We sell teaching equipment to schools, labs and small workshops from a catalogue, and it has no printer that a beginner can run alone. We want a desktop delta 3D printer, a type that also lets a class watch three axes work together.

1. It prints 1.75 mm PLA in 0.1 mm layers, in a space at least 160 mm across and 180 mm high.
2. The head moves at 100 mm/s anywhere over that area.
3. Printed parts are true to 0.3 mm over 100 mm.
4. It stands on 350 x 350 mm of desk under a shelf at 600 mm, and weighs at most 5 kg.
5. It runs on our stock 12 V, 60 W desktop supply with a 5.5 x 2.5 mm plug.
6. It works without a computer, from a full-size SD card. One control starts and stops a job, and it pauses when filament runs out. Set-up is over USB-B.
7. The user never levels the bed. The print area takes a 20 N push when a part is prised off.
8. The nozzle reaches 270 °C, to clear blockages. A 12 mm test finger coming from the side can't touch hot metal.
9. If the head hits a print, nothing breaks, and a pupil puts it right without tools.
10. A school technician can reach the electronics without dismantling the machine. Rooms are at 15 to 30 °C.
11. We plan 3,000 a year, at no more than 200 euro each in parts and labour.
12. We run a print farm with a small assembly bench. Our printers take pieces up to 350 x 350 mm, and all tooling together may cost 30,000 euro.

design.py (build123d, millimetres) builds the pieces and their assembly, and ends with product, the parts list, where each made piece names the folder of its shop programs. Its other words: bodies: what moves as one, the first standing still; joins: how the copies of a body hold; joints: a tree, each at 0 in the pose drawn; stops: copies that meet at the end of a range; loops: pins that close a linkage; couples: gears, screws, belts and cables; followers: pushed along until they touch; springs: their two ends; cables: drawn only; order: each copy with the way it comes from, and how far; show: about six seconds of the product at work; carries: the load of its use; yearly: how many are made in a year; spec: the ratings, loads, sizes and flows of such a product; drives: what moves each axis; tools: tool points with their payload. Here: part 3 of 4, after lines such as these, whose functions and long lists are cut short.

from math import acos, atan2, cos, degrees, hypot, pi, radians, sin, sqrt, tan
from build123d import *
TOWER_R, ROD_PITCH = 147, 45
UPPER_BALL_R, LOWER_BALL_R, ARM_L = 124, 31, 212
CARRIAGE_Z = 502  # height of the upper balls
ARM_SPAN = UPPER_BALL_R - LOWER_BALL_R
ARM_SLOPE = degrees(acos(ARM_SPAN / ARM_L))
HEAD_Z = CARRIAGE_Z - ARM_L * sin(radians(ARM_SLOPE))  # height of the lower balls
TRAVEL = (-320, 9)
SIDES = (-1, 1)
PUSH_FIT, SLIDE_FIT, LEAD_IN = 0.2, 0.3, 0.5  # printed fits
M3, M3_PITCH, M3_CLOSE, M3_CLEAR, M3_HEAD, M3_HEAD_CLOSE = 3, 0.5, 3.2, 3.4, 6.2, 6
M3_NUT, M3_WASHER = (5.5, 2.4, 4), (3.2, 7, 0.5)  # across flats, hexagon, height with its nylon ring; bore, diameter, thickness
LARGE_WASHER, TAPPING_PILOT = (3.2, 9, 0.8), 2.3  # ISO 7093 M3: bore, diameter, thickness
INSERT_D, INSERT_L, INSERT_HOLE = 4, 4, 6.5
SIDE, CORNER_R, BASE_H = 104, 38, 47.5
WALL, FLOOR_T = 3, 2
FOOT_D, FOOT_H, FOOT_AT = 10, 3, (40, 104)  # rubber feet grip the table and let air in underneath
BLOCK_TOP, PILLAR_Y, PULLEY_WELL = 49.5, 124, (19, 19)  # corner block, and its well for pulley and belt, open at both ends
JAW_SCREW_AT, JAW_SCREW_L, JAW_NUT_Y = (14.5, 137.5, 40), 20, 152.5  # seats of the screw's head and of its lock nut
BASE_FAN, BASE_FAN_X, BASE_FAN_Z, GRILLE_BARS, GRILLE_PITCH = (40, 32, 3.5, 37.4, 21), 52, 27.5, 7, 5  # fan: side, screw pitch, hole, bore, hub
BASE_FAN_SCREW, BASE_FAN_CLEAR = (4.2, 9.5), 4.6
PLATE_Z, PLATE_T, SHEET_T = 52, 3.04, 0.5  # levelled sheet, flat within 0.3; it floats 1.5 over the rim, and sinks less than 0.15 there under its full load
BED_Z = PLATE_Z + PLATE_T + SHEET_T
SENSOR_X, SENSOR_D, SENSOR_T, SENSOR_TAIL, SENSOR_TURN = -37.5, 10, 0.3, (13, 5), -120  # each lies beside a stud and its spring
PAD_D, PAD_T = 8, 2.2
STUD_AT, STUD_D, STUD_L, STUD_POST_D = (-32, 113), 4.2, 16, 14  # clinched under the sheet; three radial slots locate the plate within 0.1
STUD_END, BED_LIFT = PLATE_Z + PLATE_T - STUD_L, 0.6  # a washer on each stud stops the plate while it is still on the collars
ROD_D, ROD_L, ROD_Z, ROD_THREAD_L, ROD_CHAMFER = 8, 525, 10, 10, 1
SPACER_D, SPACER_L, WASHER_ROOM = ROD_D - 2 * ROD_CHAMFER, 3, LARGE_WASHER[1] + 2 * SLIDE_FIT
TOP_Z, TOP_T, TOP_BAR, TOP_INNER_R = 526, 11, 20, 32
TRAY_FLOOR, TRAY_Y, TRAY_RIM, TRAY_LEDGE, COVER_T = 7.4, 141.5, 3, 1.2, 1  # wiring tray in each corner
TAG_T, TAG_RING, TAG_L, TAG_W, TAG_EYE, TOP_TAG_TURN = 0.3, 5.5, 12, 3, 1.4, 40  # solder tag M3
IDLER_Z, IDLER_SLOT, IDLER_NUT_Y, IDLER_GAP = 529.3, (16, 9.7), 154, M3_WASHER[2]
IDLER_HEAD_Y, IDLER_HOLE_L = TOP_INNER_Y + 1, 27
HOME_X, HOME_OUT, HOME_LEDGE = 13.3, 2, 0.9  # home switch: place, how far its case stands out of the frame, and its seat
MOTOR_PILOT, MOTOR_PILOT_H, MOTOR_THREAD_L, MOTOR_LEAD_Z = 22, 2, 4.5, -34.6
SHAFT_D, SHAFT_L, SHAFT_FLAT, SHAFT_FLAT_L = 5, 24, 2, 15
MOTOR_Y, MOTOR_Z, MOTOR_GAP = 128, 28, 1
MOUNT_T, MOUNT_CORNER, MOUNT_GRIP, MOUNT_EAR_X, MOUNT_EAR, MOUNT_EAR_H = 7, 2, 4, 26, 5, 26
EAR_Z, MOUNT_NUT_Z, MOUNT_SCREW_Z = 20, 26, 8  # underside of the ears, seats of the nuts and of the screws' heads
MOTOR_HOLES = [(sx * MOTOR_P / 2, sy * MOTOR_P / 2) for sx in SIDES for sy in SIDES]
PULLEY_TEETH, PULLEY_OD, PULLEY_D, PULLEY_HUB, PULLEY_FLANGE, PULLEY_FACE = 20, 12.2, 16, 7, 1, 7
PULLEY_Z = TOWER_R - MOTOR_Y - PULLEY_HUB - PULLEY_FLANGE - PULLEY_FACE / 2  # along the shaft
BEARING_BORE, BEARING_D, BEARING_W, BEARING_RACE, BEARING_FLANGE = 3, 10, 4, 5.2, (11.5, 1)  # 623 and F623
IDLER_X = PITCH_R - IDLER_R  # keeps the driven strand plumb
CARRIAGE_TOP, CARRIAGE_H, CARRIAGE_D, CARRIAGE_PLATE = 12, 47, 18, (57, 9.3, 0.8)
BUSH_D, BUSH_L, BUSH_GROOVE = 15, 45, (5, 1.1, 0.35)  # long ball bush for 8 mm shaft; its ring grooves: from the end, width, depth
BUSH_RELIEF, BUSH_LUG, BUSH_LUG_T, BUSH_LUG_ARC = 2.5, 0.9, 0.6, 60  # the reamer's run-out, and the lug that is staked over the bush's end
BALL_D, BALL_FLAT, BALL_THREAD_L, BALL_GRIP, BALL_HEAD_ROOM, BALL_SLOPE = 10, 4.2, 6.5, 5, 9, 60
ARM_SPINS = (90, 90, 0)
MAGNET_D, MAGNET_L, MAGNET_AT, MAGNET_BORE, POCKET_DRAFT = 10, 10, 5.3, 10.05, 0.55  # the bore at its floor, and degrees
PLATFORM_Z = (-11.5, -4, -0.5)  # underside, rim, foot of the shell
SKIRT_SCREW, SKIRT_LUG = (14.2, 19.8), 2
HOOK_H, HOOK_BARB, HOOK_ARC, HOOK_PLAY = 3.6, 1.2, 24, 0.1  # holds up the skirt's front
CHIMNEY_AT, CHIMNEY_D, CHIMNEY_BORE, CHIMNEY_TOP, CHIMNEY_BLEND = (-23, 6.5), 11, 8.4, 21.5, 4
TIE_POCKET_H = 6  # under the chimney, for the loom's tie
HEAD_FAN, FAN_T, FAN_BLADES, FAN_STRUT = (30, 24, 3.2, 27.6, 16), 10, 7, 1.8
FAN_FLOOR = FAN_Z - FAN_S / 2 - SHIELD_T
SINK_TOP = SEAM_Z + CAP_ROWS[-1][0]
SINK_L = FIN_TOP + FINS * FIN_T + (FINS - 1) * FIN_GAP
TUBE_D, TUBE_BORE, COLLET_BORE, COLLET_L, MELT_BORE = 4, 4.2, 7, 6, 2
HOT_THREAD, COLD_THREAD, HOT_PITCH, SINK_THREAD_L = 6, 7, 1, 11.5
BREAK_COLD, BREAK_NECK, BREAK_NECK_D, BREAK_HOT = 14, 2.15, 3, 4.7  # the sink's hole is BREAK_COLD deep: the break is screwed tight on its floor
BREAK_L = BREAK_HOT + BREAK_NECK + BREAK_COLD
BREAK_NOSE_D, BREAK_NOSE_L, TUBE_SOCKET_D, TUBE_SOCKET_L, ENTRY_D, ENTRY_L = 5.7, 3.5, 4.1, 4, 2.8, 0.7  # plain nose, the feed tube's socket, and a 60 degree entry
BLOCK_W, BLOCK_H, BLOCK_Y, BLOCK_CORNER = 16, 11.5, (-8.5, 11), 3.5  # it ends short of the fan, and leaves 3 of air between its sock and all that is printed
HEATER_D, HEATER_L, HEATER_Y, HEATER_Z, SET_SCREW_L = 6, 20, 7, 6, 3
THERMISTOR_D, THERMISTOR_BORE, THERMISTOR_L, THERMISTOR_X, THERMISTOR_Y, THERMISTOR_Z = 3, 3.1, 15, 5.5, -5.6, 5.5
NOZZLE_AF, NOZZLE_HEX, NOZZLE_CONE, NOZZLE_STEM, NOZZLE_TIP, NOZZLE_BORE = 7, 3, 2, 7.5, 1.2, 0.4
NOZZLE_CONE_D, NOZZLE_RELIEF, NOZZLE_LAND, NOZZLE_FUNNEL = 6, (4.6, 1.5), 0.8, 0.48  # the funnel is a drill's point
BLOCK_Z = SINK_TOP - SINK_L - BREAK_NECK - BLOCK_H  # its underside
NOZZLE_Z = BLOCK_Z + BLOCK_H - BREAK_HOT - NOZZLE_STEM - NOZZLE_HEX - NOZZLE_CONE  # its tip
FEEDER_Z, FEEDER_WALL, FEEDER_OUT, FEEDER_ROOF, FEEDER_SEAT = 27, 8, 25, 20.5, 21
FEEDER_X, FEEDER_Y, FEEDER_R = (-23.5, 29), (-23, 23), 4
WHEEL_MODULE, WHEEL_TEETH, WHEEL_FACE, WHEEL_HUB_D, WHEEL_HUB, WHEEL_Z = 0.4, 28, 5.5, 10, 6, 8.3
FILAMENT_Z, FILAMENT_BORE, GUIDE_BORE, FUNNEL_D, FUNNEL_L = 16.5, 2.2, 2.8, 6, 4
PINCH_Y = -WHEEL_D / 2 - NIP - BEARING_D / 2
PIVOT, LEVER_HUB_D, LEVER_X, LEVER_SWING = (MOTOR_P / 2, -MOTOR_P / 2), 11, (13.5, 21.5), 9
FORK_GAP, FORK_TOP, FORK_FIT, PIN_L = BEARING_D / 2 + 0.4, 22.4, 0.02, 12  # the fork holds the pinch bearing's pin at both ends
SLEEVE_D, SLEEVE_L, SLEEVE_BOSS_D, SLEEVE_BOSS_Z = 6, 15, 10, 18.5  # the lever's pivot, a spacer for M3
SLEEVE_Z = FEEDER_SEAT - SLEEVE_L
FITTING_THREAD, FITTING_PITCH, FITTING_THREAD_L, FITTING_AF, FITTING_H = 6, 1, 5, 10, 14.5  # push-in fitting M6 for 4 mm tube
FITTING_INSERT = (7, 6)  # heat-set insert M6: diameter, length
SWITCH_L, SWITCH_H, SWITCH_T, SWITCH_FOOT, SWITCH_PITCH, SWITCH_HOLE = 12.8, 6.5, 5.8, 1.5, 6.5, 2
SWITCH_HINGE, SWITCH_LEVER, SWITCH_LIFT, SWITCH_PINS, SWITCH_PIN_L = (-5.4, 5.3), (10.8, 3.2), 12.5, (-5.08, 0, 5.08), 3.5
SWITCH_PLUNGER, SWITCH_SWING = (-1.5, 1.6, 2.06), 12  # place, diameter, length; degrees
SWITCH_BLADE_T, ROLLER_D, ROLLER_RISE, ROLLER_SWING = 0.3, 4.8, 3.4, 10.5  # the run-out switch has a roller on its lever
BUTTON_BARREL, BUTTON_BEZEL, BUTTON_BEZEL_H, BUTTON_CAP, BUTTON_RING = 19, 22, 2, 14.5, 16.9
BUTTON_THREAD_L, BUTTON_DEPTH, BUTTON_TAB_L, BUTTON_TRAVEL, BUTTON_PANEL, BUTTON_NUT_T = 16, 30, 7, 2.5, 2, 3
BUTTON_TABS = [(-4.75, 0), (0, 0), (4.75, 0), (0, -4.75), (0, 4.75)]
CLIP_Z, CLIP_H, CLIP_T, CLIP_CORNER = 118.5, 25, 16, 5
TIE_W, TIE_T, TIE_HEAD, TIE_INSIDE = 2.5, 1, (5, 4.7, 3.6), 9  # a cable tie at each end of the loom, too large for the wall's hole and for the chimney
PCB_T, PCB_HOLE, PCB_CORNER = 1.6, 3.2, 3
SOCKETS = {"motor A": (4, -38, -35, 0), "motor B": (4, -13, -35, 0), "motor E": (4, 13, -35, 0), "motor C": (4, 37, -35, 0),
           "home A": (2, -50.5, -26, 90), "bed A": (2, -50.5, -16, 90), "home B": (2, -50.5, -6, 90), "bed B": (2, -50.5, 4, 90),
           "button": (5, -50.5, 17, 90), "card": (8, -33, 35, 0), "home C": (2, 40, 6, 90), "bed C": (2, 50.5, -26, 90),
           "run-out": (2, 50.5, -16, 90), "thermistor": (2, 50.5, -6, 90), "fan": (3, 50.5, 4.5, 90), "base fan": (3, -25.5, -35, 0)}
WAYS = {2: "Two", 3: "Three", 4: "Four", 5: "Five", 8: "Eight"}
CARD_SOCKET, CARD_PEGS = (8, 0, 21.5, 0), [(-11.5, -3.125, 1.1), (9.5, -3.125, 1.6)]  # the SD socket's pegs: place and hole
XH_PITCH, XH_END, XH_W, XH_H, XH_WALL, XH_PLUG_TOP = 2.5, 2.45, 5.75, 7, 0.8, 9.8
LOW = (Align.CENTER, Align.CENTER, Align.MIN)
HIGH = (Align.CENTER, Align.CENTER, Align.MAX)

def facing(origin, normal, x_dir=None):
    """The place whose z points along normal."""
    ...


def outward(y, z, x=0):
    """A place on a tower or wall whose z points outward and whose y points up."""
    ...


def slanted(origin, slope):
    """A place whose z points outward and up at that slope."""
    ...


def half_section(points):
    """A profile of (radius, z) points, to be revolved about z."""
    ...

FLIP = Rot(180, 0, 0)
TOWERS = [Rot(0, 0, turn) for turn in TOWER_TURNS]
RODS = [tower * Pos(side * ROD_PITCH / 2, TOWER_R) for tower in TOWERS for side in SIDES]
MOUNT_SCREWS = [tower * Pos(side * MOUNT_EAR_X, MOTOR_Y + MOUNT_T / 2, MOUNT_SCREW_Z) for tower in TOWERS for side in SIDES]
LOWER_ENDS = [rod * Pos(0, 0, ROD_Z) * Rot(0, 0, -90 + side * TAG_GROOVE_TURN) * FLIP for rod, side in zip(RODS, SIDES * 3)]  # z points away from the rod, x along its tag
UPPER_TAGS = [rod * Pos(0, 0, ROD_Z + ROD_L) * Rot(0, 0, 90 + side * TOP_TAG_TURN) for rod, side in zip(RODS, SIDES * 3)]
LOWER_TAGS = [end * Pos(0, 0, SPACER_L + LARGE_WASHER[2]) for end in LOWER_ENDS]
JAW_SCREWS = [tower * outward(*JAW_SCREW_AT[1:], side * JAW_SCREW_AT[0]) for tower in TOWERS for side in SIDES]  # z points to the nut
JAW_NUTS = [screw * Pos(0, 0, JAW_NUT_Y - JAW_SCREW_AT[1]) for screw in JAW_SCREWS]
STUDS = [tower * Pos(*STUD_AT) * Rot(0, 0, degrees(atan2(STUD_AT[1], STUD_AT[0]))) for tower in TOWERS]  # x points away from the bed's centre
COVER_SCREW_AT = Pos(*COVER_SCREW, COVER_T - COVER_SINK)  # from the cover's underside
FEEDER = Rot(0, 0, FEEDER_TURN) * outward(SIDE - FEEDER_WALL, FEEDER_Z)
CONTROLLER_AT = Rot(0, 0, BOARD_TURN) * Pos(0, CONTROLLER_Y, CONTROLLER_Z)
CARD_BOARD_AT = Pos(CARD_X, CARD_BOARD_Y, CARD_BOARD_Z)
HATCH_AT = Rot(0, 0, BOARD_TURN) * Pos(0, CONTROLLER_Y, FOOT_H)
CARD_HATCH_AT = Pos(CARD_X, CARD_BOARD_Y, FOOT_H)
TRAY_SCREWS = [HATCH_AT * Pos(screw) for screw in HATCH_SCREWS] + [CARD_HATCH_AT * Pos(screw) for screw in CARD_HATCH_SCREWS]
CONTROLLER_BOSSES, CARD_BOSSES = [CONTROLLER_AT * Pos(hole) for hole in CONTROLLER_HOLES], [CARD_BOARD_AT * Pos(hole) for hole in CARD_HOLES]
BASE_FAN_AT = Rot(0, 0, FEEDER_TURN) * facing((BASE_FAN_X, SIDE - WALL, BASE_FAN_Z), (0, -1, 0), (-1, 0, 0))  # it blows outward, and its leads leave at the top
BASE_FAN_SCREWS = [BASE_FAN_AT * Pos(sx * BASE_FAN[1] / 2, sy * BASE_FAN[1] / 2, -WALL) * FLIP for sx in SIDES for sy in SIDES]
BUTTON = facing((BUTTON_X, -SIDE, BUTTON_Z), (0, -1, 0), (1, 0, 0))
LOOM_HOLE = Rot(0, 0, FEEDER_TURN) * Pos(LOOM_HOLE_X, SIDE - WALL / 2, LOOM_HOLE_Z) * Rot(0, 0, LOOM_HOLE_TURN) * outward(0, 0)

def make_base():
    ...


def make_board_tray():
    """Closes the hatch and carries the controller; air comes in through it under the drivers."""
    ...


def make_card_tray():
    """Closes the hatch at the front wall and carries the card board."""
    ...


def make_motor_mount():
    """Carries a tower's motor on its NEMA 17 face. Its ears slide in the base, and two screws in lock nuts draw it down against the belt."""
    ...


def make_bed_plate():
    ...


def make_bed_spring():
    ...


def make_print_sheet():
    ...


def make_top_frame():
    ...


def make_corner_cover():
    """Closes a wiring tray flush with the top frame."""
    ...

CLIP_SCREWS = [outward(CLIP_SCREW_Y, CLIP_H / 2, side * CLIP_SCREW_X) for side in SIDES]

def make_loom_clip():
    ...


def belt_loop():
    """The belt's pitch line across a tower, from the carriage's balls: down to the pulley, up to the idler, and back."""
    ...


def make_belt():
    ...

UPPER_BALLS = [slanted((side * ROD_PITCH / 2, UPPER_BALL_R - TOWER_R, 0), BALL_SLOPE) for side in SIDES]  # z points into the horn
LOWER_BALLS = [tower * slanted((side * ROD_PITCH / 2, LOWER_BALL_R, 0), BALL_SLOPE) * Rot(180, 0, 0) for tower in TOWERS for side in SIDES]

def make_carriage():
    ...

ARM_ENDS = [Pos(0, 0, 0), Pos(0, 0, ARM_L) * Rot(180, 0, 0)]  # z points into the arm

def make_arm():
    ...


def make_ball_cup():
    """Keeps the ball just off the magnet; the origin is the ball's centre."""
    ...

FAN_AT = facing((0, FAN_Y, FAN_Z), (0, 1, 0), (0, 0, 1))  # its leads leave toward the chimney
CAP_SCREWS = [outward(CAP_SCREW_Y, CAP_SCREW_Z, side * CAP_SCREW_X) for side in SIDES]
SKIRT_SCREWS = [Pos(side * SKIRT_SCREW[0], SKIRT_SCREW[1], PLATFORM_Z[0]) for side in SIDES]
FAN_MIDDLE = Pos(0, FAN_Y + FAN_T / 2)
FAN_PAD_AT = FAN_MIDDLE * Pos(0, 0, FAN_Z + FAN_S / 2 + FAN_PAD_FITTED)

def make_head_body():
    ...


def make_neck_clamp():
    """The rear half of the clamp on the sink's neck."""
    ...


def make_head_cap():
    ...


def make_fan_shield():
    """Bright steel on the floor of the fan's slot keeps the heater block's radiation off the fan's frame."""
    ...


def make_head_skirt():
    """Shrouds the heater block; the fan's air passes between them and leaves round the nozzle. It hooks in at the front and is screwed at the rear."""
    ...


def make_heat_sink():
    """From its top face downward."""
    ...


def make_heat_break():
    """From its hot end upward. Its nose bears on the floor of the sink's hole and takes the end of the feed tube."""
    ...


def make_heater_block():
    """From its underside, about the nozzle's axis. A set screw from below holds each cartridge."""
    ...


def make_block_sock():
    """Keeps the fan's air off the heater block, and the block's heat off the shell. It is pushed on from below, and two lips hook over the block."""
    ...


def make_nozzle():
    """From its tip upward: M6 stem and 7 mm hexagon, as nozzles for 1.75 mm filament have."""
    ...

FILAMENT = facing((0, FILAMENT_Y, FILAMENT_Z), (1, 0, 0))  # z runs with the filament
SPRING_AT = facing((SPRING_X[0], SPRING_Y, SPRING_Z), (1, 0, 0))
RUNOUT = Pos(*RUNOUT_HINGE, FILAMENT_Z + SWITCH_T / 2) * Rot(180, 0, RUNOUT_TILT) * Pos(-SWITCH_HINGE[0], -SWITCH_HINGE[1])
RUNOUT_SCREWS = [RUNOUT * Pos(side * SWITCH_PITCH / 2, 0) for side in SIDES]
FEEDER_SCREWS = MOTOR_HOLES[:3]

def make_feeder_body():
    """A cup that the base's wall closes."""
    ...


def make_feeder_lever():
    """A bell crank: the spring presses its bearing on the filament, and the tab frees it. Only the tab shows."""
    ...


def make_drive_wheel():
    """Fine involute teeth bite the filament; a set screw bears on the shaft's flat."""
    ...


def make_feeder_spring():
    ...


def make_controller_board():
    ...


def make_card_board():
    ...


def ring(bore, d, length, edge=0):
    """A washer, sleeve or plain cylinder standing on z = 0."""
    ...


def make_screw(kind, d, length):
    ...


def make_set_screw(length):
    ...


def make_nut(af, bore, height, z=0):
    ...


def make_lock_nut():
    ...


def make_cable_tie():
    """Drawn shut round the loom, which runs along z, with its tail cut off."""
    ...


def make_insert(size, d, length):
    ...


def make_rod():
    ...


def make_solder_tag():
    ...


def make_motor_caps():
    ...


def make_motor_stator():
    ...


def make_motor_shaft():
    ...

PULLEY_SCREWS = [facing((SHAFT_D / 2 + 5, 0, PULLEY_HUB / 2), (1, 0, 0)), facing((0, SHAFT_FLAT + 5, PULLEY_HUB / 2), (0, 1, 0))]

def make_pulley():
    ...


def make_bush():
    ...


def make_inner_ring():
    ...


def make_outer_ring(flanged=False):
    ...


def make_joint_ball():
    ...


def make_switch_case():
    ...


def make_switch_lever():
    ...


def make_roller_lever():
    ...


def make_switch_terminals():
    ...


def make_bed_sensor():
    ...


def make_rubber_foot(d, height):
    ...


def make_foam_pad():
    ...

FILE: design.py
def make_button_body():
    with BuildPart() as body:
        Cylinder(BUTTON_BEZEL / 2, BUTTON_BEZEL_H, align=LOW)
        chamfer(body.edges().sort_by(Axis.Z)[-1], 0.8)
        Cylinder(BUTTON_BARREL / 2, BUTTON_THREAD_L, align=HIGH)
        Cylinder(BUTTON_BARREL / 2 - 1, BUTTON_DEPTH, align=HIGH)
        with Locations(*[(x, y, -BUTTON_DEPTH) for x, y in BUTTON_TABS]):
            Box(0.5, 2.8, BUTTON_TAB_L, align=HIGH)
        with Locations((0, 0, BUTTON_BEZEL_H)):
            Cylinder(BUTTON_RING / 2, 0.25, align=HIGH, mode=Mode.SUBTRACT)
            Cylinder(BUTTON_CAP / 2 + 0.1, 2 * BUTTON_TRAVEL + 0.1, align=HIGH, mode=Mode.SUBTRACT)
    return body.part


def make_button_cap():
    with BuildPart() as cap:
        with Locations((0, 0, BUTTON_BEZEL_H - BUTTON_TRAVEL)):
            Cylinder(BUTTON_CAP / 2, BUTTON_TRAVEL + 0.3, align=LOW)
        fillet(cap.edges().sort_by(Axis.Z)[-1], 0.25)
    return cap.part


def make_fan_frame(fan):
    side, pitch, hole, bore, hub = fan
    with BuildPart() as frame:
        with BuildSketch():
            RectangleRounded(side, side, 2.5)
            Circle(bore / 2, mode=Mode.SUBTRACT)
            with GridLocations(pitch, pitch, 2, 2):
                Circle(hole / 2, mode=Mode.SUBTRACT)
        extrude(amount=FAN_T)
        with BuildSketch():
            Circle(hub / 2)
            with PolarLocations(0, 3, -90):
                Rectangle(bore / 2 + 0.5, 3.4, align=(Align.MIN, Align.CENTER))
        extrude(amount=FAN_STRUT)
    return frame.part


def make_fan_rotor(fan):
    (bore, hub), low, high = fan[3:], FAN_STRUT + 0.4, FAN_T - 0.5
    with BuildPart() as rotor:
        with Locations((0, 0, low)):
            Cylinder(hub / 2, high - low, align=LOW)
        fillet(rotor.edges().sort_by(Axis.Z)[-1], 0.6)
        with Locations((0, 0, (low + high) / 2)):
            with PolarLocations(hub / 2 - 1, FAN_BLADES):
                Box((bore - hub) / 2 + 0.2, 8, 0.6, rotation=(45, 0, 0), align=(Align.MIN, Align.CENTER, Align.CENTER))
    return rotor.part


def make_tube_collet():
    with BuildPart() as collet:
        revolve(half_section([(TUBE_BORE / 2, -COLLET_L), (COLLET_BORE / 2 + 0.03, -COLLET_L), (COLLET_BORE / 2 + 0.03, -1), (2.7, -1), (2.7, 1), (3.3, 1), (3.3, 2.2), (TUBE_BORE / 2, 2.2)]), Axis.Z)
    return collet.part


def make_tube_fitting():
    with BuildPart() as fitting:
        Cylinder(FITTING_AF / 2 - 0.1, FITTING_H, align=LOW)
        chamfer(fitting.edges().sort_by(Axis.Z)[-1], 0.6)
        add(make_nut(FITTING_AF, 3, 4))
        Cylinder(FITTING_THREAD / 2, FITTING_THREAD_L, align=HIGH)
        Cylinder(2.95, FITTING_H + 2.2, align=LOW)
        with Locations((0, 0, FITTING_H + 1.1)):  # release collar
            Cylinder(4, 1.1, align=LOW)
        Hole(1.5)
        with Locations((0, 0, -FITTING_THREAD_L)):
            Cone(2.3, 1.5, 1.4, align=LOW, mode=Mode.SUBTRACT)
        with Locations((0, 0, 1.7)):
            Cylinder(TUBE_BORE / 2, 2 * FITTING_H, align=LOW, mode=Mode.SUBTRACT)
    return fitting.part


def make_socket(ways):
    """JST XH header: an open box with two key slots."""
    length = (ways - 1) * XH_PITCH + 2 * XH_END
    with BuildPart() as socket:
        Box(length, XH_W, XH_H, align=LOW)
        with Locations((0, 0, 2)):
            Box(length - 2 * XH_WALL, XH_W - 2 * XH_WALL, XH_H, align=LOW, mode=Mode.SUBTRACT)
            with Locations(*[(side * (ways - 1) * XH_PITCH / 2, -XH_W / 2) for side in SIDES]):
                Box(1.2, 2 * XH_WALL + 0.2, XH_H, align=LOW, mode=Mode.SUBTRACT)
    return socket.part


def make_plug(ways):
    """JST XH housing with its two keys, as it stands in its header."""
    length = (ways - 1) * XH_PITCH + 2 * XH_END
    with BuildPart() as plug:
        with Locations((0, 0, 2)):
            Box(length - 2 * XH_WALL, XH_W - 2 * XH_WALL, XH_PLUG_TOP - 2, align=LOW)
            with Locations(*[(side * (ways - 1) * XH_PITCH / 2, XH_WALL - XH_W / 2) for side in SIDES]):
                Box(1, 2 * XH_WALL, XH_PLUG_TOP - 2, align=LOW)
        with Locations((0, 0, XH_PLUG_TOP)):
            Box(length, XH_W - 2 * XH_WALL, 0.9, align=HIGH)
            with GridLocations(XH_PITCH, 0, ways, 1):
                Box(1.8, 2.4, 2, align=HIGH, mode=Mode.SUBTRACT)
    return plug.part


# ---------------------------------------------------------------- places

HEAD, CLIP = Pos(0, 0, HEAD_Z), Pos(0, TOWER_R, CLIP_Z)
COVERS = [tower * Pos(0, 0, TOP_Z + TOP_T - COVER_T) for tower in TOWERS]
CARRIAGES = [tower * Pos(0, TOWER_R, CARRIAGE_Z) for tower in TOWERS]
MOUNTS = [tower * outward(MOTOR_Y, MOTOR_Z) for tower in TOWERS]
MOTORS = [mount * Rot(0, 0, 90) for mount in MOUNTS] + [FEEDER * Rot(0, 0, -90)]  # A, B, C and the feeder
PULLEYS = [motor * Pos(0, 0, PULLEY_Z) for motor in MOTORS[:3]]
WHEEL = MOTORS[3] * Pos(0, 0, WHEEL_Z)
IDLERS = [tower * outward(TOWER_R, IDLER_Z, IDLER_X) for tower in TOWERS]
IDLER_RINGS = [idler * turn * Pos(0, 0, IDLER_GAP / 2) for idler in IDLERS for turn in (Rot(0, 0, 0), FLIP)]
SWITCHES = [tower * facing((HOME_X - SWITCH_T / 2, TOWER_R, TOP_Z - HOME_OUT + SWITCH_H - SWITCH_FOOT), (1, 0, 0), (0, -1, 0)) for tower in TOWERS]
RUNOUT_SWITCH = FEEDER * RUNOUT
SENSORS = [tower * Pos(SENSOR_X, PILLAR_Y, BLOCK_TOP) * Rot(0, 0, SENSOR_TURN) for tower in TOWERS]
BALLS = [carriage * ball for carriage in CARRIAGES for ball in UPPER_BALLS] + [HEAD * ball for ball in LOWER_BALLS]
ARMS = [tower * slanted((side * ROD_PITCH / 2, LOWER_BALL_R, HEAD_Z), ARM_SLOPE) * Rot(0, 0, spin) for tower, spin in zip(TOWERS, ARM_SPINS) for side in SIDES]
PINCH = FEEDER * Pos(0, PINCH_Y, FILAMENT_Z - BEARING_W / 2)
FITTING = FEEDER * FILAMENT * Pos(0, 0, FEEDER_X[1])
HOTEND_TOP, BLOCK = HEAD * Pos(0, 0, SINK_TOP), HEAD * Pos(0, 0, BLOCK_Z)
HEATER = BLOCK * facing((HEATER_L / 2, HEATER_Y, HEATER_Z), (-1, 0, 0), (0, 1, 0))
THERMISTOR = BLOCK * facing((THERMISTOR_X, THERMISTOR_Y, THERMISTOR_Z), (-1, 0, 0), (0, 1, 0))
HEADERS = {name: (ways, CONTROLLER_AT * Pos(x, y, PCB_T) * Rot(0, 0, turn)) for name, (ways, x, y, turn) in SOCKETS.items()}

HEADERS["card board"] = (CARD_SOCKET[0], CARD_BOARD_AT * Pos(*CARD_SOCKET[1:3], PCB_T))


def headers(ways):
    return [place for count, place in HEADERS.values() if count == ways]


if __name__ == "__main__":
    mount, cover, carriage, belt, arm, cup = make_motor_mount(), make_corner_cover(), make_carriage(), make_belt(), make_arm(), make_ball_cup()
    rod, tag, insert, bush, ball, pulley = make_rod(), make_solder_tag(), make_insert(M3, INSERT_D, INSERT_L), make_bush(), make_joint_ball(), make_pulley()
    caps, stator, shaft, inner, flanged = make_motor_caps(), make_motor_stator(), make_motor_shaft(), make_inner_ring(), make_outer_ring(True)
    case, lever, pins, sensor, pad = make_switch_case(), make_switch_lever(), make_switch_terminals(), make_bed_sensor(), make_rubber_foot(PAD_D, PAD_T)
    magnet, washer, nut = ring(0, MAGNET_D, MAGNET_L, 0.2), ring(*M3_WASHER), make_lock_nut()
    foot, tie, large_washer, spacer = make_rubber_foot(FOOT_D, FOOT_H), make_cable_tie(), ring(*LARGE_WASHER), ring(M3_CLOSE, SPACER_D, SPACER_L, 0.2)
    stud, bed_spring, fan_screw = ring(M3, STUD_D, STUD_L), make_bed_spring(), make_screw("TAPPING", *BASE_FAN_SCREW)
    short_screw, joint_screw, jaw_screw, idler_screw = (make_screw("ISO7380", 3, length) for length in (6, 10, JAW_SCREW_L, 25))
    motor_screw, long_screw = make_screw("ISO4762", 3, 8), make_screw("ISO4762", 3, 25)
    board_screw, cap_screw, small_screw, switch_screw = (make_screw("TAPPING", *size) for size in ((2.9, 9.5), (2.9, 25), (2.2, 6.5), (1.9, 10)))
    pulley_screw, set_screw, sockets, plugs = make_set_screw(5), make_set_screw(SET_SCREW_L), {n: make_socket(n) for n in WAYS}, {n: make_plug(n) for n in WAYS}
    assembly = Compound(children=[
        Pos(0, 0, 0) * make_base(),  # Base-1
        *[tower * Pos(side * FOOT_AT[0], FOOT_AT[1], FOOT_H) * foot for tower in TOWERS for side in SIDES],  # Foot
        HATCH_AT * make_board_tray(),  # Board tray-1
        CARD_HATCH_AT * make_card_tray(),  # Card tray-1
        *[place * Pos(0, 0, FLOOR_T) * FLIP * insert for place in TRAY_SCREWS],  # Insert
        *[place * FLIP * short_screw for place in TRAY_SCREWS],  # Tray screw
        BASE_FAN_AT * make_fan_frame(BASE_FAN),  # Base fan frame-1
        BASE_FAN_AT * make_fan_rotor(BASE_FAN),  # Base fan rotor-1
        *[place * fan_screw for place in BASE_FAN_SCREWS],  # Fan screw
        Pos(0, 0, PLATE_Z) * make_bed_plate(),  # Bed plate-1
        Pos(0, 0, PLATE_Z + PLATE_T) * make_print_sheet(),  # Print sheet-1
        *[place * sensor for place in SENSORS],  # Bed sensor
        *[place * Pos(0, 0, SENSOR_T + PAD_T) * pad for place in SENSORS],  # Sensor pad
        *[place * Pos(0, 0, STUD_END + STUD_L) * FLIP * stud for place in STUDS],  # Bed stud
        *[place * Pos(0, 0, STUD_END) * bed_spring for place in STUDS],  # Bed spring
        *[place * Pos(0, 0, STUD_END) * FLIP * large_washer for place in STUDS],  # Bed washer
        *[place * Pos(0, 0, STUD_END - LARGE_WASHER[2]) * FLIP * short_screw for place in STUDS],  # Bed screw
        *[place * Pos(0, 0, ROD_Z) * rod for place in RODS],  # Rod
        *[place * spacer for place in LOWER_ENDS],  # Rod spacer
        *[place * Pos(0, 0, SPACER_L) * large_washer for place in LOWER_ENDS],  # Rod washer
        *[place * tag for place in LOWER_TAGS + UPPER_TAGS],  # Solder tag
        *[place * Pos(0, 0, TAG_T) * joint_screw for place in LOWER_TAGS],  # Rod screw
        *[place * Pos(0, 0, TAG_T) * short_screw for place in UPPER_TAGS],  # Tag screw
        *[place * FLIP * jaw_screw for place in JAW_SCREWS],  # Jaw screw
        *[place * Rot(0, 0, 90) * nut for place in JAW_NUTS],  # Jaw nut
        Pos(0, 0, TOP_Z) * make_top_frame(),  # Top frame-1
        *[place * cover for place in COVERS],  # Corner cover
        *[place * COVER_SCREW_AT * small_screw for place in COVERS],  # Cover screw
        CLIP * make_loom_clip(),  # Loom clip-1
        *[CLIP * place * board_screw for place in CLIP_SCREWS],  # Clip screw
        LOOM_HOLE * Pos(0, 0, -TIE_INSIDE) * tie,  # Cable tie-1
        HEAD * Pos(*CHIMNEY_AT, PLATFORM_Z[0] + TIE_POCKET_H - TIE_HEAD[1] / 2) * FLIP * tie,  # Cable tie-2
        *[place * mount for place in MOUNTS],  # Motor mount
        *[place * Pos(0, 0, MOUNT_NUT_Z - MOUNT_SCREW_Z) * Rot(0, 0, 90) * nut for place in MOUNT_SCREWS],  # Mount nut
        *[place * FLIP * long_screw for place in MOUNT_SCREWS],  # Mount screw
        *[place * caps for place in MOTORS],  # Motor caps
        *[place * stator for place in MOTORS],  # Motor stator
        *[place * shaft for place in MOTORS],  # Motor shaft
        *[place * Pos(*hole, MOUNT_GRIP) * motor_screw for place in MOUNTS for hole in MOTOR_HOLES],  # Motor screw
        FEEDER * Pos(*MOTOR_HOLES[3], MOUNT_GRIP) * motor_screw,  # Motor screw-13
        *[place * pulley for place in PULLEYS],  # Pulley
        *[place * screw * pulley_screw for place in PULLEYS for screw in PULLEY_SCREWS],  # Pulley screw
        *[place * belt for place in CARRIAGES],  # Belt
        *[place * inner for place in IDLER_RINGS],  # Idler inner ring
        *[place * flanged for place in IDLER_RINGS],  # Idler outer ring
        *[place * Pos(0, 0, -IDLER_GAP / 2) * washer for place in IDLERS],  # Idler washer
        *[place * Pos(0, 0, IDLER_HEAD_Y - TOWER_R) * FLIP * idler_screw for place in IDLERS],  # Idler screw
        *[place * Pos(0, 0, IDLER_NUT_Y - TOWER_R) * Rot(0, 0, 90) * nut for place in IDLERS],  # Idler nut
        *[place * case for place in SWITCHES],  # Switch case
        *[place * lever for place in SWITCHES],  # Switch lever
        *[place * pins for place in SWITCHES],  # Switch terminals
        *[place * carriage for place in CARRIAGES],  # Carriage
        *[place * Pos(0, 0, CARRIAGE_Z + CARRIAGE_TOP - CARRIAGE_H + BUSH_LUG_T) * bush for place in RODS],  # Ball bush
        *[place * ball for place in BALLS],  # Joint ball
        *[place * Pos(0, 0, BALL_FLAT + BALL_GRIP) * joint_screw for place in BALLS],  # Joint screw
        *[place * arm for place in ARMS],  # Arm
        *[place * end * cup for place in ARMS for end in ARM_ENDS],  # Ball cup
        *[place * end * Pos(0, 0, MAGNET_AT) * magnet for place in ARMS for end in ARM_ENDS],  # Magnet
        HEAD * make_head_body(),  # Head body-1
        HEAD * make_neck_clamp(),  # Neck clamp-1
        HEAD * make_head_cap(),  # Head cap-1
        HEAD * make_head_skirt(),  # Head skirt-1
        *[HEAD * place * cap_screw for place in CAP_SCREWS],  # Cap screw
        *[HEAD * place * Pos(0, 0, -SKIRT_LUG) * FLIP * small_screw for place in SKIRT_SCREWS],  # Skirt screw
        HEAD * FAN_AT * make_fan_frame(HEAD_FAN),  # Fan frame-1
        HEAD * FAN_AT * make_fan_rotor(HEAD_FAN),  # Fan rotor-1
        HEAD * FAN_MIDDLE * Pos(0, 0, FAN_FLOOR) * make_fan_shield(),  # Fan shield-1
        HEAD * FAN_PAD_AT * make_foam_pad(),  # Fan pad-1
        HOTEND_TOP * make_heat_sink(),  # Heat sink-1
        HOTEND_TOP * make_tube_collet(),  # Tube collet-1
        BLOCK * Pos(0, 0, BLOCK_H - BREAK_HOT) * make_heat_break(),  # Heat break-1
        BLOCK * make_heater_block(),  # Heater block-1
        BLOCK * make_block_sock(),  # Block sock-1
        HEAD * Pos(0, 0, NOZZLE_Z) * make_nozzle(),  # Nozzle-1
        HEATER * ring(0, HEATER_D, HEATER_L, 0.3),  # Heater-1
        THERMISTOR * ring(0, THERMISTOR_D, THERMISTOR_L, 0.3),  # Thermistor-1
        BLOCK * Pos(0, THERMISTOR_Y, THERMISTOR_Z - THERMISTOR_D / 2 - SET_SCREW_L) * FLIP * set_screw,  # Set screw-1
        BLOCK * Pos(0, HEATER_Y, HEATER_Z - HEATER_D / 2 - SET_SCREW_L) * FLIP * set_screw,  # Set screw-3
        FEEDER * make_feeder_body(),  # Feeder body-1
        FEEDER * make_feeder_lever(),  # Feeder lever-1
        FEEDER * Pos(*PIVOT, SLEEVE_Z) * ring(M3_CLOSE, SLEEVE_D, SLEEVE_L, 0.2),  # Pivot sleeve-1
        FEEDER * SPRING_AT * make_feeder_spring(),  # Feeder spring-1
        RUNOUT_SWITCH * case,  # Run-out case-1
        RUNOUT_SWITCH * make_roller_lever(),  # Run-out lever-1
        RUNOUT_SWITCH * pins,  # Run-out terminals-1
        *[FEEDER * place * Pos(0, 0, SWITCH_T) * switch_screw for place in RUNOUT_SCREWS],  # Switch screw
        *[FEEDER * Pos(*hole, FEEDER_SEAT) * long_screw for hole in FEEDER_SCREWS],  # Feeder screw
        WHEEL * make_drive_wheel(),  # Drive wheel-1
        WHEEL * facing((0, SHAFT_FLAT + SET_SCREW_L, WHEEL_HUB / 2), (0, 1, 0)) * set_screw,  # Set screw-2
        PINCH * inner,  # Pinch inner ring-1
        PINCH * make_outer_ring(),  # Pinch outer ring-1
        PINCH * Pos(0, 0, BEARING_W) * washer,  # Pinch washer-1
        FEEDER * Pos(0, PINCH_Y, FORK_TOP - PIN_L) * ring(0, BEARING_BORE, PIN_L, 0.3),  # Pinch pin-1
        FITTING * make_insert(FITTING_THREAD, *FITTING_INSERT),  # Fitting insert-1
        FITTING * make_tube_fitting(),  # Tube fitting-1
        BUTTON * make_button_body(),  # Button body-1
        BUTTON * make_button_cap(),  # Button cap-1
        BUTTON * make_nut(BUTTON_BEZEL, BUTTON_BARREL + 0.08, BUTTON_NUT_T, -BUTTON_PANEL - BUTTON_NUT_T),  # Button nut-1
        CONTROLLER_AT * make_controller_board(),  # Controller board-1
        CARD_BOARD_AT * make_card_board(),  # Card board-1
        *[place * Pos(0, 0, PCB_T) * board_screw for place in CONTROLLER_BOSSES + CARD_BOSSES],  # Board screw
        *[place * sockets[2] for place in headers(2)],  # Two-way socket
        *[place * sockets[3] for place in headers(3)],  # Three-way socket
        *[place * sockets[4] for place in headers(4)],  # Four-way socket
        *[place * sockets[5] for place in headers(5)],  # Five-way socket
        *[place * sockets[8] for place in headers(8)],  # Eight-way socket
        *[place * plugs[2] for place in headers(2)],  # Two-way plug
        *[place * plugs[3] for place in headers(3)],  # Three-way plug
        *[place * plugs[4] for place in headers(4)],  # Four-way plug
        *[place * plugs[5] for place in headers(5)],  # Five-way plug
        *[place * plugs[8] for place in headers(8)],  # Eight-way plug
    ])


# ---------------------------------------------------------------- product

def copies(name, numbers):
    """Copy names: the first so many, or those listed."""
    return [f"{name}-{k}" for k in (range(1, numbers + 1) if isinstance(numbers, int) else numbers)]


def point(place, x=0, y=0, z=0):
    return [round(v, 4) for v in (place * Pos(x, y, z)).position]


def way(place, x=0, y=0, z=1):
    return [round(v, 6) for v in (place * Pos(x, y, z)).position - place.position]


def made(name, material, finish, **more):
    return {name: {"folder": name.lower().replace(" ", "_"), "material": material, "finish": finish, **more}}


def bought(name, what, material, finish, grams, **more):
    return {name: {"bought": what, "material": material, "finish": finish, "grams": grams, **more}}


def thread(male, d, pitch, start, end):
    return {"male": male, "d": d, "pitch": pitch, "from": list(start), "to": list(end)}


def put(names, place=Pos(0, 0, 0), direction=(0, 0, 1), travel=30):
    """A step of assembly: the copies come in against that direction of the place."""
    return {"put": [names] if isinstance(names, str) else names, "from": way(place, *direction), "travel": travel}


def first(*names):
    return {"put": list(names)}


GREY, ORANGE, UP, DOWN, BACK = "#40424b plastic", "#f8711f plastic", (0, 0, 1), (0, 0, -1), (0, 1, 0)
LETTERS, ARM_NAMES = "ABC", [f"arm {letter}{k}" for letter in "ABC" for k in (1, 2)]
STEPPER = "NEMA stepper motor 17, 42 x 40, D shaft 5, 0.42 N m"
MICROSWITCH = "subminiature microswitch with lever, 13 x 6, 3 A, PCB"
ROLLER_SWITCH = "subminiature microswitch with lever, roller, 13 x 6, 3 A, PCB"
PUSH_BUTTON = "panel push button 19 mm, momentary, flush, 5 A, lit 12 V"
AXIAL_FAN = "axial fan with brushless motor 30 x 30 x 10, 12 V 1.2 W, 11000 rpm"
CASE_FAN = "axial fan with brushless motor 40 x 40 x 10, 12 V 1 W, 6000 rpm, 11 m3/h"
PENNY_WASHER = "large or penny washer ISO7093 M3, 9 x 0.8, zinc steel"
HEADER_COPIES = {name: (WAYS[ways], [n for n, (w, _) in HEADERS.items() if w == ways].index(name) + 1) for name, (ways, _) in HEADERS.items()}
SOCKET_OF = {name: f"{word}-way socket-{k}" for name, (word, k) in HEADER_COPIES.items()}
PLUG_OF = {name: f"{word}-way plug-{k}" for name, (word, k) in HEADER_COPIES.items()}

# The base's fan holds the air inside 8 K over the room's and the motors at about 55 C; what carries them is PETG or ABS; only the top frame and its covers are PLA.
PIECES = {
    **made("Base", "PETG", GREY), **made("Board tray", "PETG", GREY), **made("Card tray", "PETG", GREY), **made("Top frame", "PLA", GREY), **made("Corner cover", "PLA", GREY), **made("Motor mount", "ABS", GREY),
    **made("Bed plate", "aluminium 5052-H32", "aluminium"), **made("Print sheet", "PC", "#7f858e plastic"), **made("Loom clip", "PETG", ORANGE),
    **made("Carriage", "PETG", GREY, set=True), **made("Arm", "ABS", ORANGE, set=True), **made("Ball cup", "acetal (POM)", "black plastic"),
    **made("Head body", "ABS", GREY), **made("Neck clamp", "ABS", GREY), **made("Head cap", "ABS", GREY), **made("Head skirt", "ABS", GREY),
    **made("Heat sink", "aluminium 6061-T6", "aluminium", threads=[thread(False, COLD_THREAD, HOT_PITCH, (0, 0, -SINK_L), (0, 0, SINK_THREAD_L - SINK_L))]),
    **made("Heat break", "stainless steel 303", "stainless steel", threads=[thread(True, HOT_THREAD, HOT_PITCH, (0, 0, 0), (0, 0, BREAK_HOT)),
                                                                           thread(True, COLD_THREAD, HOT_PITCH, (0, 0, BREAK_L - BREAK_COLD), (0, 0, BREAK_L - BREAK_NOSE_L))]),
    **made("Block sock", "silicone", "black rubber"), **made("Fan shield", "stainless steel 304", "stainless steel"), **made("Bed spring", "spring steel", "zinc steel"),
    **made("Heater block", "aluminium 6061-T6", "aluminium", threads=[thread(False, HOT_THREAD, HOT_PITCH, (0, 0, 0), (0, 0, BLOCK_H))]),
    **made("Nozzle", "brass C360", "brass", threads=[thread(True, HOT_THREAD, HOT_PITCH, (0, 0, NOZZLE_CONE + NOZZLE_HEX + NOZZLE_RELIEF[1]), (0, 0, NOZZLE_CONE + NOZZLE_HEX + NOZZLE_STEM))]),
    **made("Feeder body", "PETG", GREY), **made("Feeder lever", "PETG", ORANGE), **made("Drive wheel", "stainless steel 303", "stainless steel"),
    **made("Feeder spring", "spring steel", "zinc steel"), **made("Controller board", "FR4", "green"), **made("Card board", "FR4", "green"),
    **bought("Rod", f"hardened and ground linear shaft 8 h6 x {ROD_L}, both ends tapped M3", "hardened shaft steel", "ground steel", 205,
             threads=[thread(False, M3, M3_PITCH, (0, 0, 0), (0, 0, ROD_THREAD_L)), thread(False, M3, M3_PITCH, (0, 0, ROD_L), (0, 0, ROD_L - ROD_THREAD_L))]),
    **bought("Rod spacer", "brass round spacer M3 x 3, plain, outside 6, nickel-plated", "brass", "nickel", 0.5),
    **bought("Rod washer", PENNY_WASHER, "mild steel", "zinc steel", 0.35), **bought("Bed washer", PENNY_WASHER, "mild steel", "zinc steel", 0.35),
    **bought("Solder tag", "solder tag M3, straight", "brass, tinned", "tinned", 0.1),
    **bought("Foot", "self-adhesive rubber foot 10 x 3, 1.5 kg", "rubber", "black rubber", 0.2),
    **bought("Base fan frame", CASE_FAN, "pbt, glass-filled", "black plastic", 9.9), **bought("Base fan rotor", CASE_FAN, "pbt, glass-filled", "black plastic", 6.8),
    **bought("Bed sensor", "thin-film force sensor 10 mm, 20 N, two leads", "PET", "black plastic", 0.1),
    **bought("Sensor pad", "self-adhesive rubber foot 8 x 2.2, hard, 2.5 kg", "rubber", "black rubber", 0.1),
    **bought("Motor caps", STEPPER, "die-cast aluminium", "aluminium", 53.2, threads=[thread(False, M3, M3_PITCH, (*hole, 0), (*hole, -MOTOR_THREAD_L)) for hole in MOTOR_HOLES]),
    **bought("Motor stator", STEPPER, "laminated steel", "black paint", 222.6), **bought("Motor shaft", STEPPER, "stainless steel 303", "ground steel", 4.1),
    **bought("Pulley", "timing pulley GT2, 20 teeth, 6 mm belt, bore 5", "aluminium 6061", "aluminium", 6,
             threads=[thread(False, M3, M3_PITCH, (x * SHAFT_D / 2, y * SHAFT_D / 2, PULLEY_HUB / 2), (x * PULLEY_D / 2, y * PULLEY_D / 2, PULLEY_HUB / 2)) for x, y in ((1, 0), (0, 1))]),
    **bought("Belt", f"timing belt round-tooth 2 mm, 6 wide, cut from the roll, {belt_loop().length:.0f} long", "rubber", "black rubber", 7.7, flexible=True),
    **bought("Idler inner ring", "flanged ball bearing F623ZZ, 3 x 10 x 4", "bearing steel", "ground steel", 0.4),
    **bought("Idler outer ring", "flanged ball bearing F623ZZ, 3 x 10 x 4", "bearing steel", "ground steel", 1.4),
    **bought("Switch case", MICROSWITCH, "pbt", "black plastic", 0.45), **bought("Switch lever", MICROSWITCH, "stainless steel 301", "stainless steel", 0.1),
    **bought("Switch terminals", MICROSWITCH, "brass", "silver-plated", 0.07),
    **bought("Run-out case", ROLLER_SWITCH, "pbt", "black plastic", 0.45), **bought("Run-out lever", ROLLER_SWITCH, "stainless steel 301", "stainless steel", 0.2),
    **bought("Run-out terminals", ROLLER_SWITCH, "brass", "silver-plated", 0.07),
    **bought("Fan pad", "self-adhesive foam pad 10 x 6 x 3", "foam", "black rubber", 0.03),
    **bought("Ball bush", "linear ball bush 8 x 15 x 45, long, 431 N", "bearing steel", "ground steel", 31),
    **bought("Joint ball", "hardened steel ball 10, tapped M3", "bearing steel", "ground steel", 3.7, threads=[thread(False, M3, M3_PITCH, (0, 0, BALL_FLAT), (0, 0, BALL_FLAT - BALL_THREAD_L))]),
    **bought("Fan frame", AXIAL_FAN, "pbt, glass-filled", "black plastic", 5.2), **bought("Fan rotor", AXIAL_FAN, "pbt, glass-filled", "black plastic", 3.6),
    **bought("Tube collet", "Bowden collet for 4 mm tube, in a barbed brass ring", "acetal", "black plastic", 0.3),
    **bought("Pivot sleeve", "aluminium round spacer M3 x 15, plain, outside 6", "aluminium", "aluminium", 0.82),
    **bought("Cable tie", "cable tie 2.5 x 100, nylon, 80 N", "PA66", "black plastic", 0.3, flexible=True),
    **bought("Heater", "cartridge heater 6 x 20, 12 V 30 W", "stainless steel 304", "stainless steel", 2.5),
    **bought("Thermistor", "NTC thermistor cartridge 3 x 15, 100 kohm, 300 C", "copper", "nickel", 0.8),
    **bought("Tube fitting", "push-in pneumatic fitting M6, 4 mm tube, straight, 10 bar", "brass", "nickel", 8, threads=[thread(True, FITTING_THREAD, FITTING_PITCH, (0, 0, 0), (0, 0, -FITTING_THREAD_L))]),
    **bought("Button body", PUSH_BUTTON, "stainless steel 304", "stainless steel", 21.4, threads=[thread(True, BUTTON_BARREL, 1, (0, 0, 0), (0, 0, -BUTTON_THREAD_L))]),
    **bought("Button cap", PUSH_BUTTON, "stainless steel 304", "stainless steel", 3.6),
    **bought("Button nut", PUSH_BUTTON, "nickel brass", "nickel", 4.2, threads=[thread(False, BUTTON_BARREL, 1, (0, 0, -BUTTON_PANEL), (0, 0, -BUTTON_PANEL - BUTTON_NUT_T))]),
    **{name: entry for ways, word in WAYS.items() for part in ("socket", "plug")
       for name, entry in bought(f"{word}-way {part}", f"JST XH connector {part}, {ways} ways, 3 A", "PA66", "white plastic", 0.1 * ways).items()},
    **{name: {"bought": what} for name, what in {
        "Rod screw": "ISO7380 M3x10", "Insert": "INSERT M3x4", "Fitting insert": "INSERT M6x6", "Mount screw": "ISO4762 M3x25", "Motor screw": "ISO4762 M3x8", "Pulley screw": "ISO4026 M3x5",
        "Idler washer": "ISO7089 M3", "Idler screw": "ISO7380 M3x25", "Idler nut": "ISO10511 M3", "Joint screw": "ISO7380 M3x10", "Magnet": "MAGNET 10x10",
        "Cap screw": "TAPPING 2.9x25", "Skirt screw": "TAPPING 2.2x6.5", "Set screw": "ISO4026 M3x3", "Feeder screw": "ISO4762 M3x25",
        "Pinch inner ring": "BEARING 623", "Pinch outer ring": "BEARING 623", "Pinch pin": "ISO2338 3x12", "Pinch washer": "ISO7089 M3", "Board screw": "TAPPING 2.9x9.5",
        "Bed stud": "STANDOFF M3x16", "Bed screw": "ISO7380 M3x6", "Tray screw": "ISO7380 M3x6", "Fan screw": "TAPPING 4.2x9.5",
        "Tag screw": "ISO7380 M3x6", "Jaw screw": f"ISO7380 M3x{JAW_SCREW_L}", "Jaw nut": "ISO10511 M3",
        "Mount nut": "ISO10511 M3", "Cover screw": "TAPPING 2.2x6.5", "Clip screw": "TAPPING 2.9x9.5", "Switch screw": "TAPPING 1.9x10"}.items()},
}

PAIRS = [(2 * k + 1, 2 * k + 2) for k in range(6)]  # the numbers of the copies that come in twos
BODIES = {
    "frame": [],
    **{f"carriage {LETTERS[k]}": [f"Carriage-{k + 1}", *[c for name in ("Ball bush", "Joint ball", "Joint screw") for c in copies(name, PAIRS[k])]] for k in range(3)},
    **{f"pulley {LETTERS[k]}": [f"Motor shaft-{k + 1}", f"Pulley-{k + 1}", *copies("Pulley screw", PAIRS[k])] for k in range(3)},
    **{f"idler {LETTERS[k]}": copies("Idler outer ring", PAIRS[k]) for k in range(3)},
    **{f"switch lever {LETTERS[k]}": [f"Switch lever-{k + 1}"] for k in range(3)},
    **{ARM_NAMES[k]: [f"Arm-{k + 1}", *copies("Ball cup", PAIRS[k]), *copies("Magnet", PAIRS[k])] for k in range(6)},
    "head": [*[f"{name}-1" for name in ("Head body", "Neck clamp", "Head cap", "Head skirt", "Fan frame", "Heat sink", "Tube collet", "Heat break", "Heater block",
                                        "Nozzle", "Heater", "Thermistor", "Set screw", "Block sock", "Fan shield", "Fan pad")], "Set screw-3", "Cable tie-2",
             *copies("Cap screw", 2), *copies("Skirt screw", 2), *copies("Joint ball", range(7, 13)), *copies("Joint screw", range(7, 13))],
    "fan rotor": ["Fan rotor-1"],
    "base fan rotor": ["Base fan rotor-1"],
    "drive wheel": ["Motor shaft-4", "Drive wheel-1", "Set screw-2"],
    "feeder lever": ["Feeder lever-1", "Pinch pin-1", "Pinch inner ring-1", "Pinch washer-1"],
    "pinch roller": ["Pinch outer ring-1"],
    "run-out lever": ["Run-out lever-1"],
    "button": ["Button cap-1"],
}

# The screws in balls, pulleys, drive wheel, bed studs and motors have a locking patch, which is not listed
JOINS = [
    ["Print sheet-1", "Bed plate-1", "glue"], *[[f"Bed sensor-{k}", "Base-1", "glue"] for k in (1, 2, 3)],
    *[[f"Sensor pad-{k}", "Bed plate-1", "glue"] for k in (1, 2, 3)], *[[f"Sensor pad-{k}", f"Bed sensor-{k}", "rests"] for k in (1, 2, 3)],
    *[[foot, "Base-1", "glue"] for foot in copies("Foot", 6)], ["Pinch pin-1", "Feeder lever-1", "press"], ["Block sock-1", "Heater block-1", "snap"],
    *[[rod, "Base-1", "clamp"] for rod in copies("Rod", 6)], *[[rod, "Top frame-1", "glue"] for rod in copies("Rod", 6)], ["Fan pad-1", "Head cap-1", "glue"],
    *[[stud, "Bed plate-1", "press"] for stud in copies("Bed stud", 3)],
    *[[insert, "Base-1", "press"] for insert in copies("Insert", 8)], ["Fitting insert-1", "Feeder body-1", "press"],
    ["Tube collet-1", "Heat sink-1", "press"],
    *[[f"Switch case-{k}", "Top frame-1", "glue"] for k in (1, 2, 3)],
    ["Loom clip-1", "Rod-5", "clamp"], ["Loom clip-1", "Rod-6", "clamp"],
    *[[f"Carriage-{k + 1}", f"Ball bush-{n}", how] for k in range(3) for n in PAIRS[k] for how in ("press", "stake")],
    *[[f"Arm-{k + 1}", f"Ball cup-{n}", "stake"] for k in range(6) for n in PAIRS[k]],
    *[[SOCKET_OF[name], "Card board-1" if name == "card board" else "Controller board-1", "solder"] for name in HEADERS],
    *[[PLUG_OF[name], SOCKET_OF[name], "press"] for name in HEADERS],  # they hold by their contacts and a friction latch
]


def hinge(name, on, moves, place, **more):
    return {"name": name, "type": "hinge", "on": on, "moves": moves, "at": point(place), "axis": way(place), **more}


SWITCH_HINGES = [place * Pos(*SWITCH_HINGE, SWITCH_T / 2) * FLIP for place in SWITCHES + [RUNOUT_SWITCH]]
BALL_RANGE = {"tilt": [-36, 36], "lean": [-36, 36], "turn": [-180, 180]}

JOINTS = [
    *[{"name": f"tower {LETTERS[k]}", "type": "slide", "on": "frame", "moves": f"carriage {LETTERS[k]}", "at": point(CARRIAGES[k], ROD_PITCH / 2, 0, CARRIAGE_TOP - CARRIAGE_H / 2),
       "axis": [0, 0, 1], "range": list(TRAVEL)} for k in range(3)],
    *[hinge(f"pulley {LETTERS[k]}", "frame", f"pulley {LETTERS[k]}", MOTORS[k]) for k in range(3)],
    *[hinge(f"idler {LETTERS[k]}", "frame", f"idler {LETTERS[k]}", IDLERS[k]) for k in range(3)],
    *[hinge(f"home switch {LETTERS[k]}", "frame", f"switch lever {LETTERS[k]}", SWITCH_HINGES[k], range=[0, SWITCH_SWING]) for k in range(3)],
    # Here and in the loops, each ball lies in an open cup and an N52 magnet holds it there with about 15 N; it pulls off in a crash
    *[{"name": f"shoulder {ARM_NAMES[k][-2:]}", "type": "ball", "on": f"carriage {LETTERS[k // 2]}", "moves": ARM_NAMES[k], "at": point(BALLS[k]),
       "axis": way(ARMS[k], *DOWN), "range": BALL_RANGE} for k in range(6)],
    {"name": "wrist A1", "type": "ball", "on": ARM_NAMES[0], "moves": "head", "at": point(ARMS[0]), "axis": way(ARMS[0], *DOWN), "range": BALL_RANGE},
    hinge("fan", "head", "fan rotor", HEAD * FAN_AT * Pos(0, 0, FAN_T / 2)),
    hinge("base fan", "frame", "base fan rotor", BASE_FAN_AT * Pos(0, 0, FAN_T / 2)),
    hinge("feeder", "frame", "drive wheel", FEEDER),
    hinge("feeder release", "frame", "feeder lever", FEEDER * Pos(*PIVOT, FILAMENT_Z - 2), range=[0, LEVER_SWING]),
    hinge("pinch roller", "feeder lever", "pinch roller", PINCH * Pos(0, 0, BEARING_W / 2)),
    hinge("run-out switch", "frame", "run-out lever", SWITCH_HINGES[3], range=[0, ROLLER_SWING], holds_by="load"),  # the filament lifts it against its own spring
    {"name": "button", "type": "slide", "on": "frame", "moves": "button", "at": point(BUTTON, 0, 0, BUTTON_BEZEL_H), "axis": way(BUTTON, *DOWN), "range": [0, BUTTON_TRAVEL]},
]


def motor_parts(k):
    return [f"Motor caps-{k}", f"Motor stator-{k}", f"Motor shaft-{k}"]


def switch_parts(k):
    return [f"Switch case-{k}", f"Switch lever-{k}", f"Switch terminals-{k}"]


def group(name, steps, **coming):
    """Built aside, then brought in as one."""
    return [{"group": name, "steps": steps}, {**coming, "put": [f"@{name}"]}]


def sideways_and_up(place, direction):
    return {"path": [way(place, *direction), [0, 0, BASE_H + 10]]}


ORDER = [
    first("Base-1"), put(copies("Insert", 8), direction=DOWN, travel=20), put(copies("Foot", 6), direction=DOWN),
    put(["Button body-1", "Button cap-1"], BUTTON, travel=40), {"put": ["Button nut-1"], **sideways_and_up(BUTTON, (0, 0, -BUTTON_DEPTH - BUTTON_TAB_L))},
    put(["Base fan frame-1", "Base fan rotor-1"], travel=BASE_H), put(copies("Fan screw", 4), BASE_FAN_AT, DOWN),
    {"put": motor_parts(4), **sideways_and_up(FEEDER, (0, 0, -SHAFT_L - 1))}, put("Motor screw-13", FEEDER),
    *group("drive wheel", [first("Drive wheel-1"), put("Set screw-2", WHEEL, BACK)], **put("", FEEDER)),
    *group("feeder", [first("Feeder body-1"), put("Fitting insert-1", FITTING),
                      *group("lever", [first("Feeder lever-1"), put(["Pinch inner ring-1", "Pinch outer ring-1"], FEEDER, (0, -1, 0)), put("Pinch washer-1", FEEDER, (0, -1, 0)),
                                       put("Pinch pin-1", FEEDER), put("Feeder spring-1", FEEDER, (-1, 0, 0))], **put("", FEEDER, DOWN)),
                      put("Pivot sleeve-1", FEEDER), put(["Run-out case-1", "Run-out lever-1", "Run-out terminals-1"], FEEDER, DOWN), put(copies("Switch screw", 2), FEEDER, DOWN), put("Tube fitting-1", FITTING)], **put("", FEEDER)),
    put(copies("Feeder screw", 3), FEEDER),
    put(copies("Jaw nut", 6)), put(copies("Rod", 6), travel=BASE_H), *[put(copies(name, 6), direction=DOWN) for name in ("Rod spacer", "Rod washer", "Solder tag", "Rod screw")],
    *[put(copies("Jaw screw", PAIRS[k]), JAW_SCREWS[2 * k], DOWN) for k in range(3)],  # 250 N each
    *[step for k in range(3) for step in group(f"drive {LETTERS[k]}", [
        first(*motor_parts(k + 1)), put(f"Motor mount-{k + 1}", MOTORS[k]), put(copies("Motor screw", range(4 * k + 1, 4 * k + 5)), MOTORS[k]), put(f"Pulley-{k + 1}", MOTORS[k]),
        *[put(f"Pulley screw-{n}", PULLEYS[k] * screw, travel=10) for n, screw in zip(PAIRS[k], PULLEY_SCREWS)], put(copies("Mount nut", PAIRS[k]), MOTORS[k])], **put("", travel=BASE_H + 5))],
    put(copies("Mount screw", 6), direction=DOWN, travel=40), put(copies("Bed sensor", 3)),
    *group("bed", [first("Bed plate-1"), put(copies("Bed stud", 3)), put("Print sheet-1"), put(copies("Sensor pad", 3), direction=DOWN)], **put("", travel=ROD_L)),
    *[put(copies(name, 3), direction=DOWN, travel=BASE_H) for name in ("Bed spring", "Bed washer", "Bed screw")],
    put("Loom clip-1", travel=ROD_L - CLIP_Z + 2 * ROD_Z), put(copies("Clip screw", 2), direction=BACK),
    *[step for k in range(3) for step in group(f"carriage {LETTERS[k]}", [
        first(f"Carriage-{k + 1}"), put(copies("Ball bush", PAIRS[k]), direction=DOWN, travel=BUSH_L + 5),
        put(copies("Joint ball", PAIRS[k]), BALLS[2 * k], DOWN), put(copies("Joint screw", PAIRS[k]), BALLS[2 * k])], **put("", travel=80))],
    *group("top", [first("Top frame-1"), *[step for k in range(3) for step in (
        *group(f"idler {LETTERS[k]}", [first(f"Idler washer-{k + 1}"), *[put([f"Idler inner ring-{n}", f"Idler outer ring-{n}"], IDLER_RINGS[n - 1]) for n in PAIRS[k]]], **put("", direction=DOWN)),
        put(f"Idler nut-{k + 1}", direction=DOWN), put(f"Idler screw-{k + 1}", IDLERS[k], DOWN), put(switch_parts(k + 1), direction=DOWN))]], **put("")),
    # The carriages stand at the top while the epoxy sets, so that the rods keep their bushes' pitch. For service, rods and top frame come out of the base as one.
    put(copies("Solder tag", range(7, 13))), put(copies("Tag screw", 6)),
    # Each belt is looped round its pulley through the open well and locked in the carriage hand-tight; the mount screws are then turned from below until it pulls 20 N.
    *[{"put": [belt], "in_place": "threaded"} for belt in copies("Belt", 3)], put(copies("Corner cover", 3)), put(copies("Cover screw", 3)),
    *[step for k in range(6) for step in group(ARM_NAMES[k], [first(f"Arm-{k + 1}"), *[
        put(f"{name}-{n}", ARMS[k] * end, DOWN) for name in ("Magnet", "Ball cup") for n, end in zip(PAIRS[k], ARM_ENDS)]], **put("", ARMS[k], DOWN, 10))],
    *group("head", [
        first("Head body-1"), *[put(f"{name}-{k + 1}", BALLS[k], direction) for k in range(6, 12) for name, direction in (("Joint ball", DOWN), ("Joint screw", UP))],
        *group("hotend", [first("Heater block-1"), put("Nozzle-1", direction=DOWN), put("Heat break-1"), put("Heater-1", HEATER), put("Set screw-3", direction=DOWN),
                          put("Thermistor-1", THERMISTOR), put("Set screw-1", direction=DOWN), put("Heat sink-1"), put("Tube collet-1")], path=[[0, 5.2, 0], [0, 0, -70]]),
        put("Fan shield-1", travel=45), put(["Fan frame-1", "Fan rotor-1"], travel=45), put("Neck clamp-1", direction=BACK),
        *group("cap", [first("Head cap-1"), put("Fan pad-1", direction=DOWN)], **put("")), put(copies("Cap screw", 2), direction=BACK),
        put("Block sock-1", direction=DOWN), {"put": ["Cable tie-2"], "in_place": "tied"},
        {"put": ["Head skirt-1"], "path": [[0, HOOK_BARB + PUSH_FIT, 0], [0, 0, -30]]}, put(copies("Skirt screw", 2), direction=DOWN)], **put("", direction=DOWN, travel=60)),
    # The head comes with its loom. The crimped leads are led through the clip and the wall and out of the hatch, and get their plug housings there.
    {"put": ["Cable tie-1"], "in_place": "tied"},
    *group("card reader", [first("Card tray-1"), *group("card circuit", [first("Card board-1"), put(SOCKET_OF["card board"])], **put("")),
                           put(copies("Board screw", range(7, 11))), put(PLUG_OF["card board"])], **put("", direction=DOWN, travel=BASE_H)),
    put(copies("Tray screw", range(5, 9)), direction=DOWN),
    *group("controller", [first("Board tray-1"), *group("board", [first("Controller board-1"), put([SOCKET_OF[name] for name in SOCKETS])], **put("")),
                          put(copies("Board screw", 6)), put([PLUG_OF[name] for name in SOCKETS])], **put("", direction=DOWN, travel=BASE_H)),
    put(copies("Tray screw", 4), direction=DOWN),
]


def towers(x, y, z):
    """The three slides that put the nozzle at x, y, and z above the bed."""
    height = BED_Z + z - NOZZLE_Z
    spans = [hypot(x - px, y - py) for px, py, _ in (point(tower, 0, ARM_SPAN) for tower in TOWERS)]
    return {f"tower {letter}": round(height + sqrt(ARM_L ** 2 - span ** 2) - CARRIAGE_Z, 2) for letter, span in zip(LETTERS, spans)}


SHOW_R, SHOW_CORNERS = 90, 24
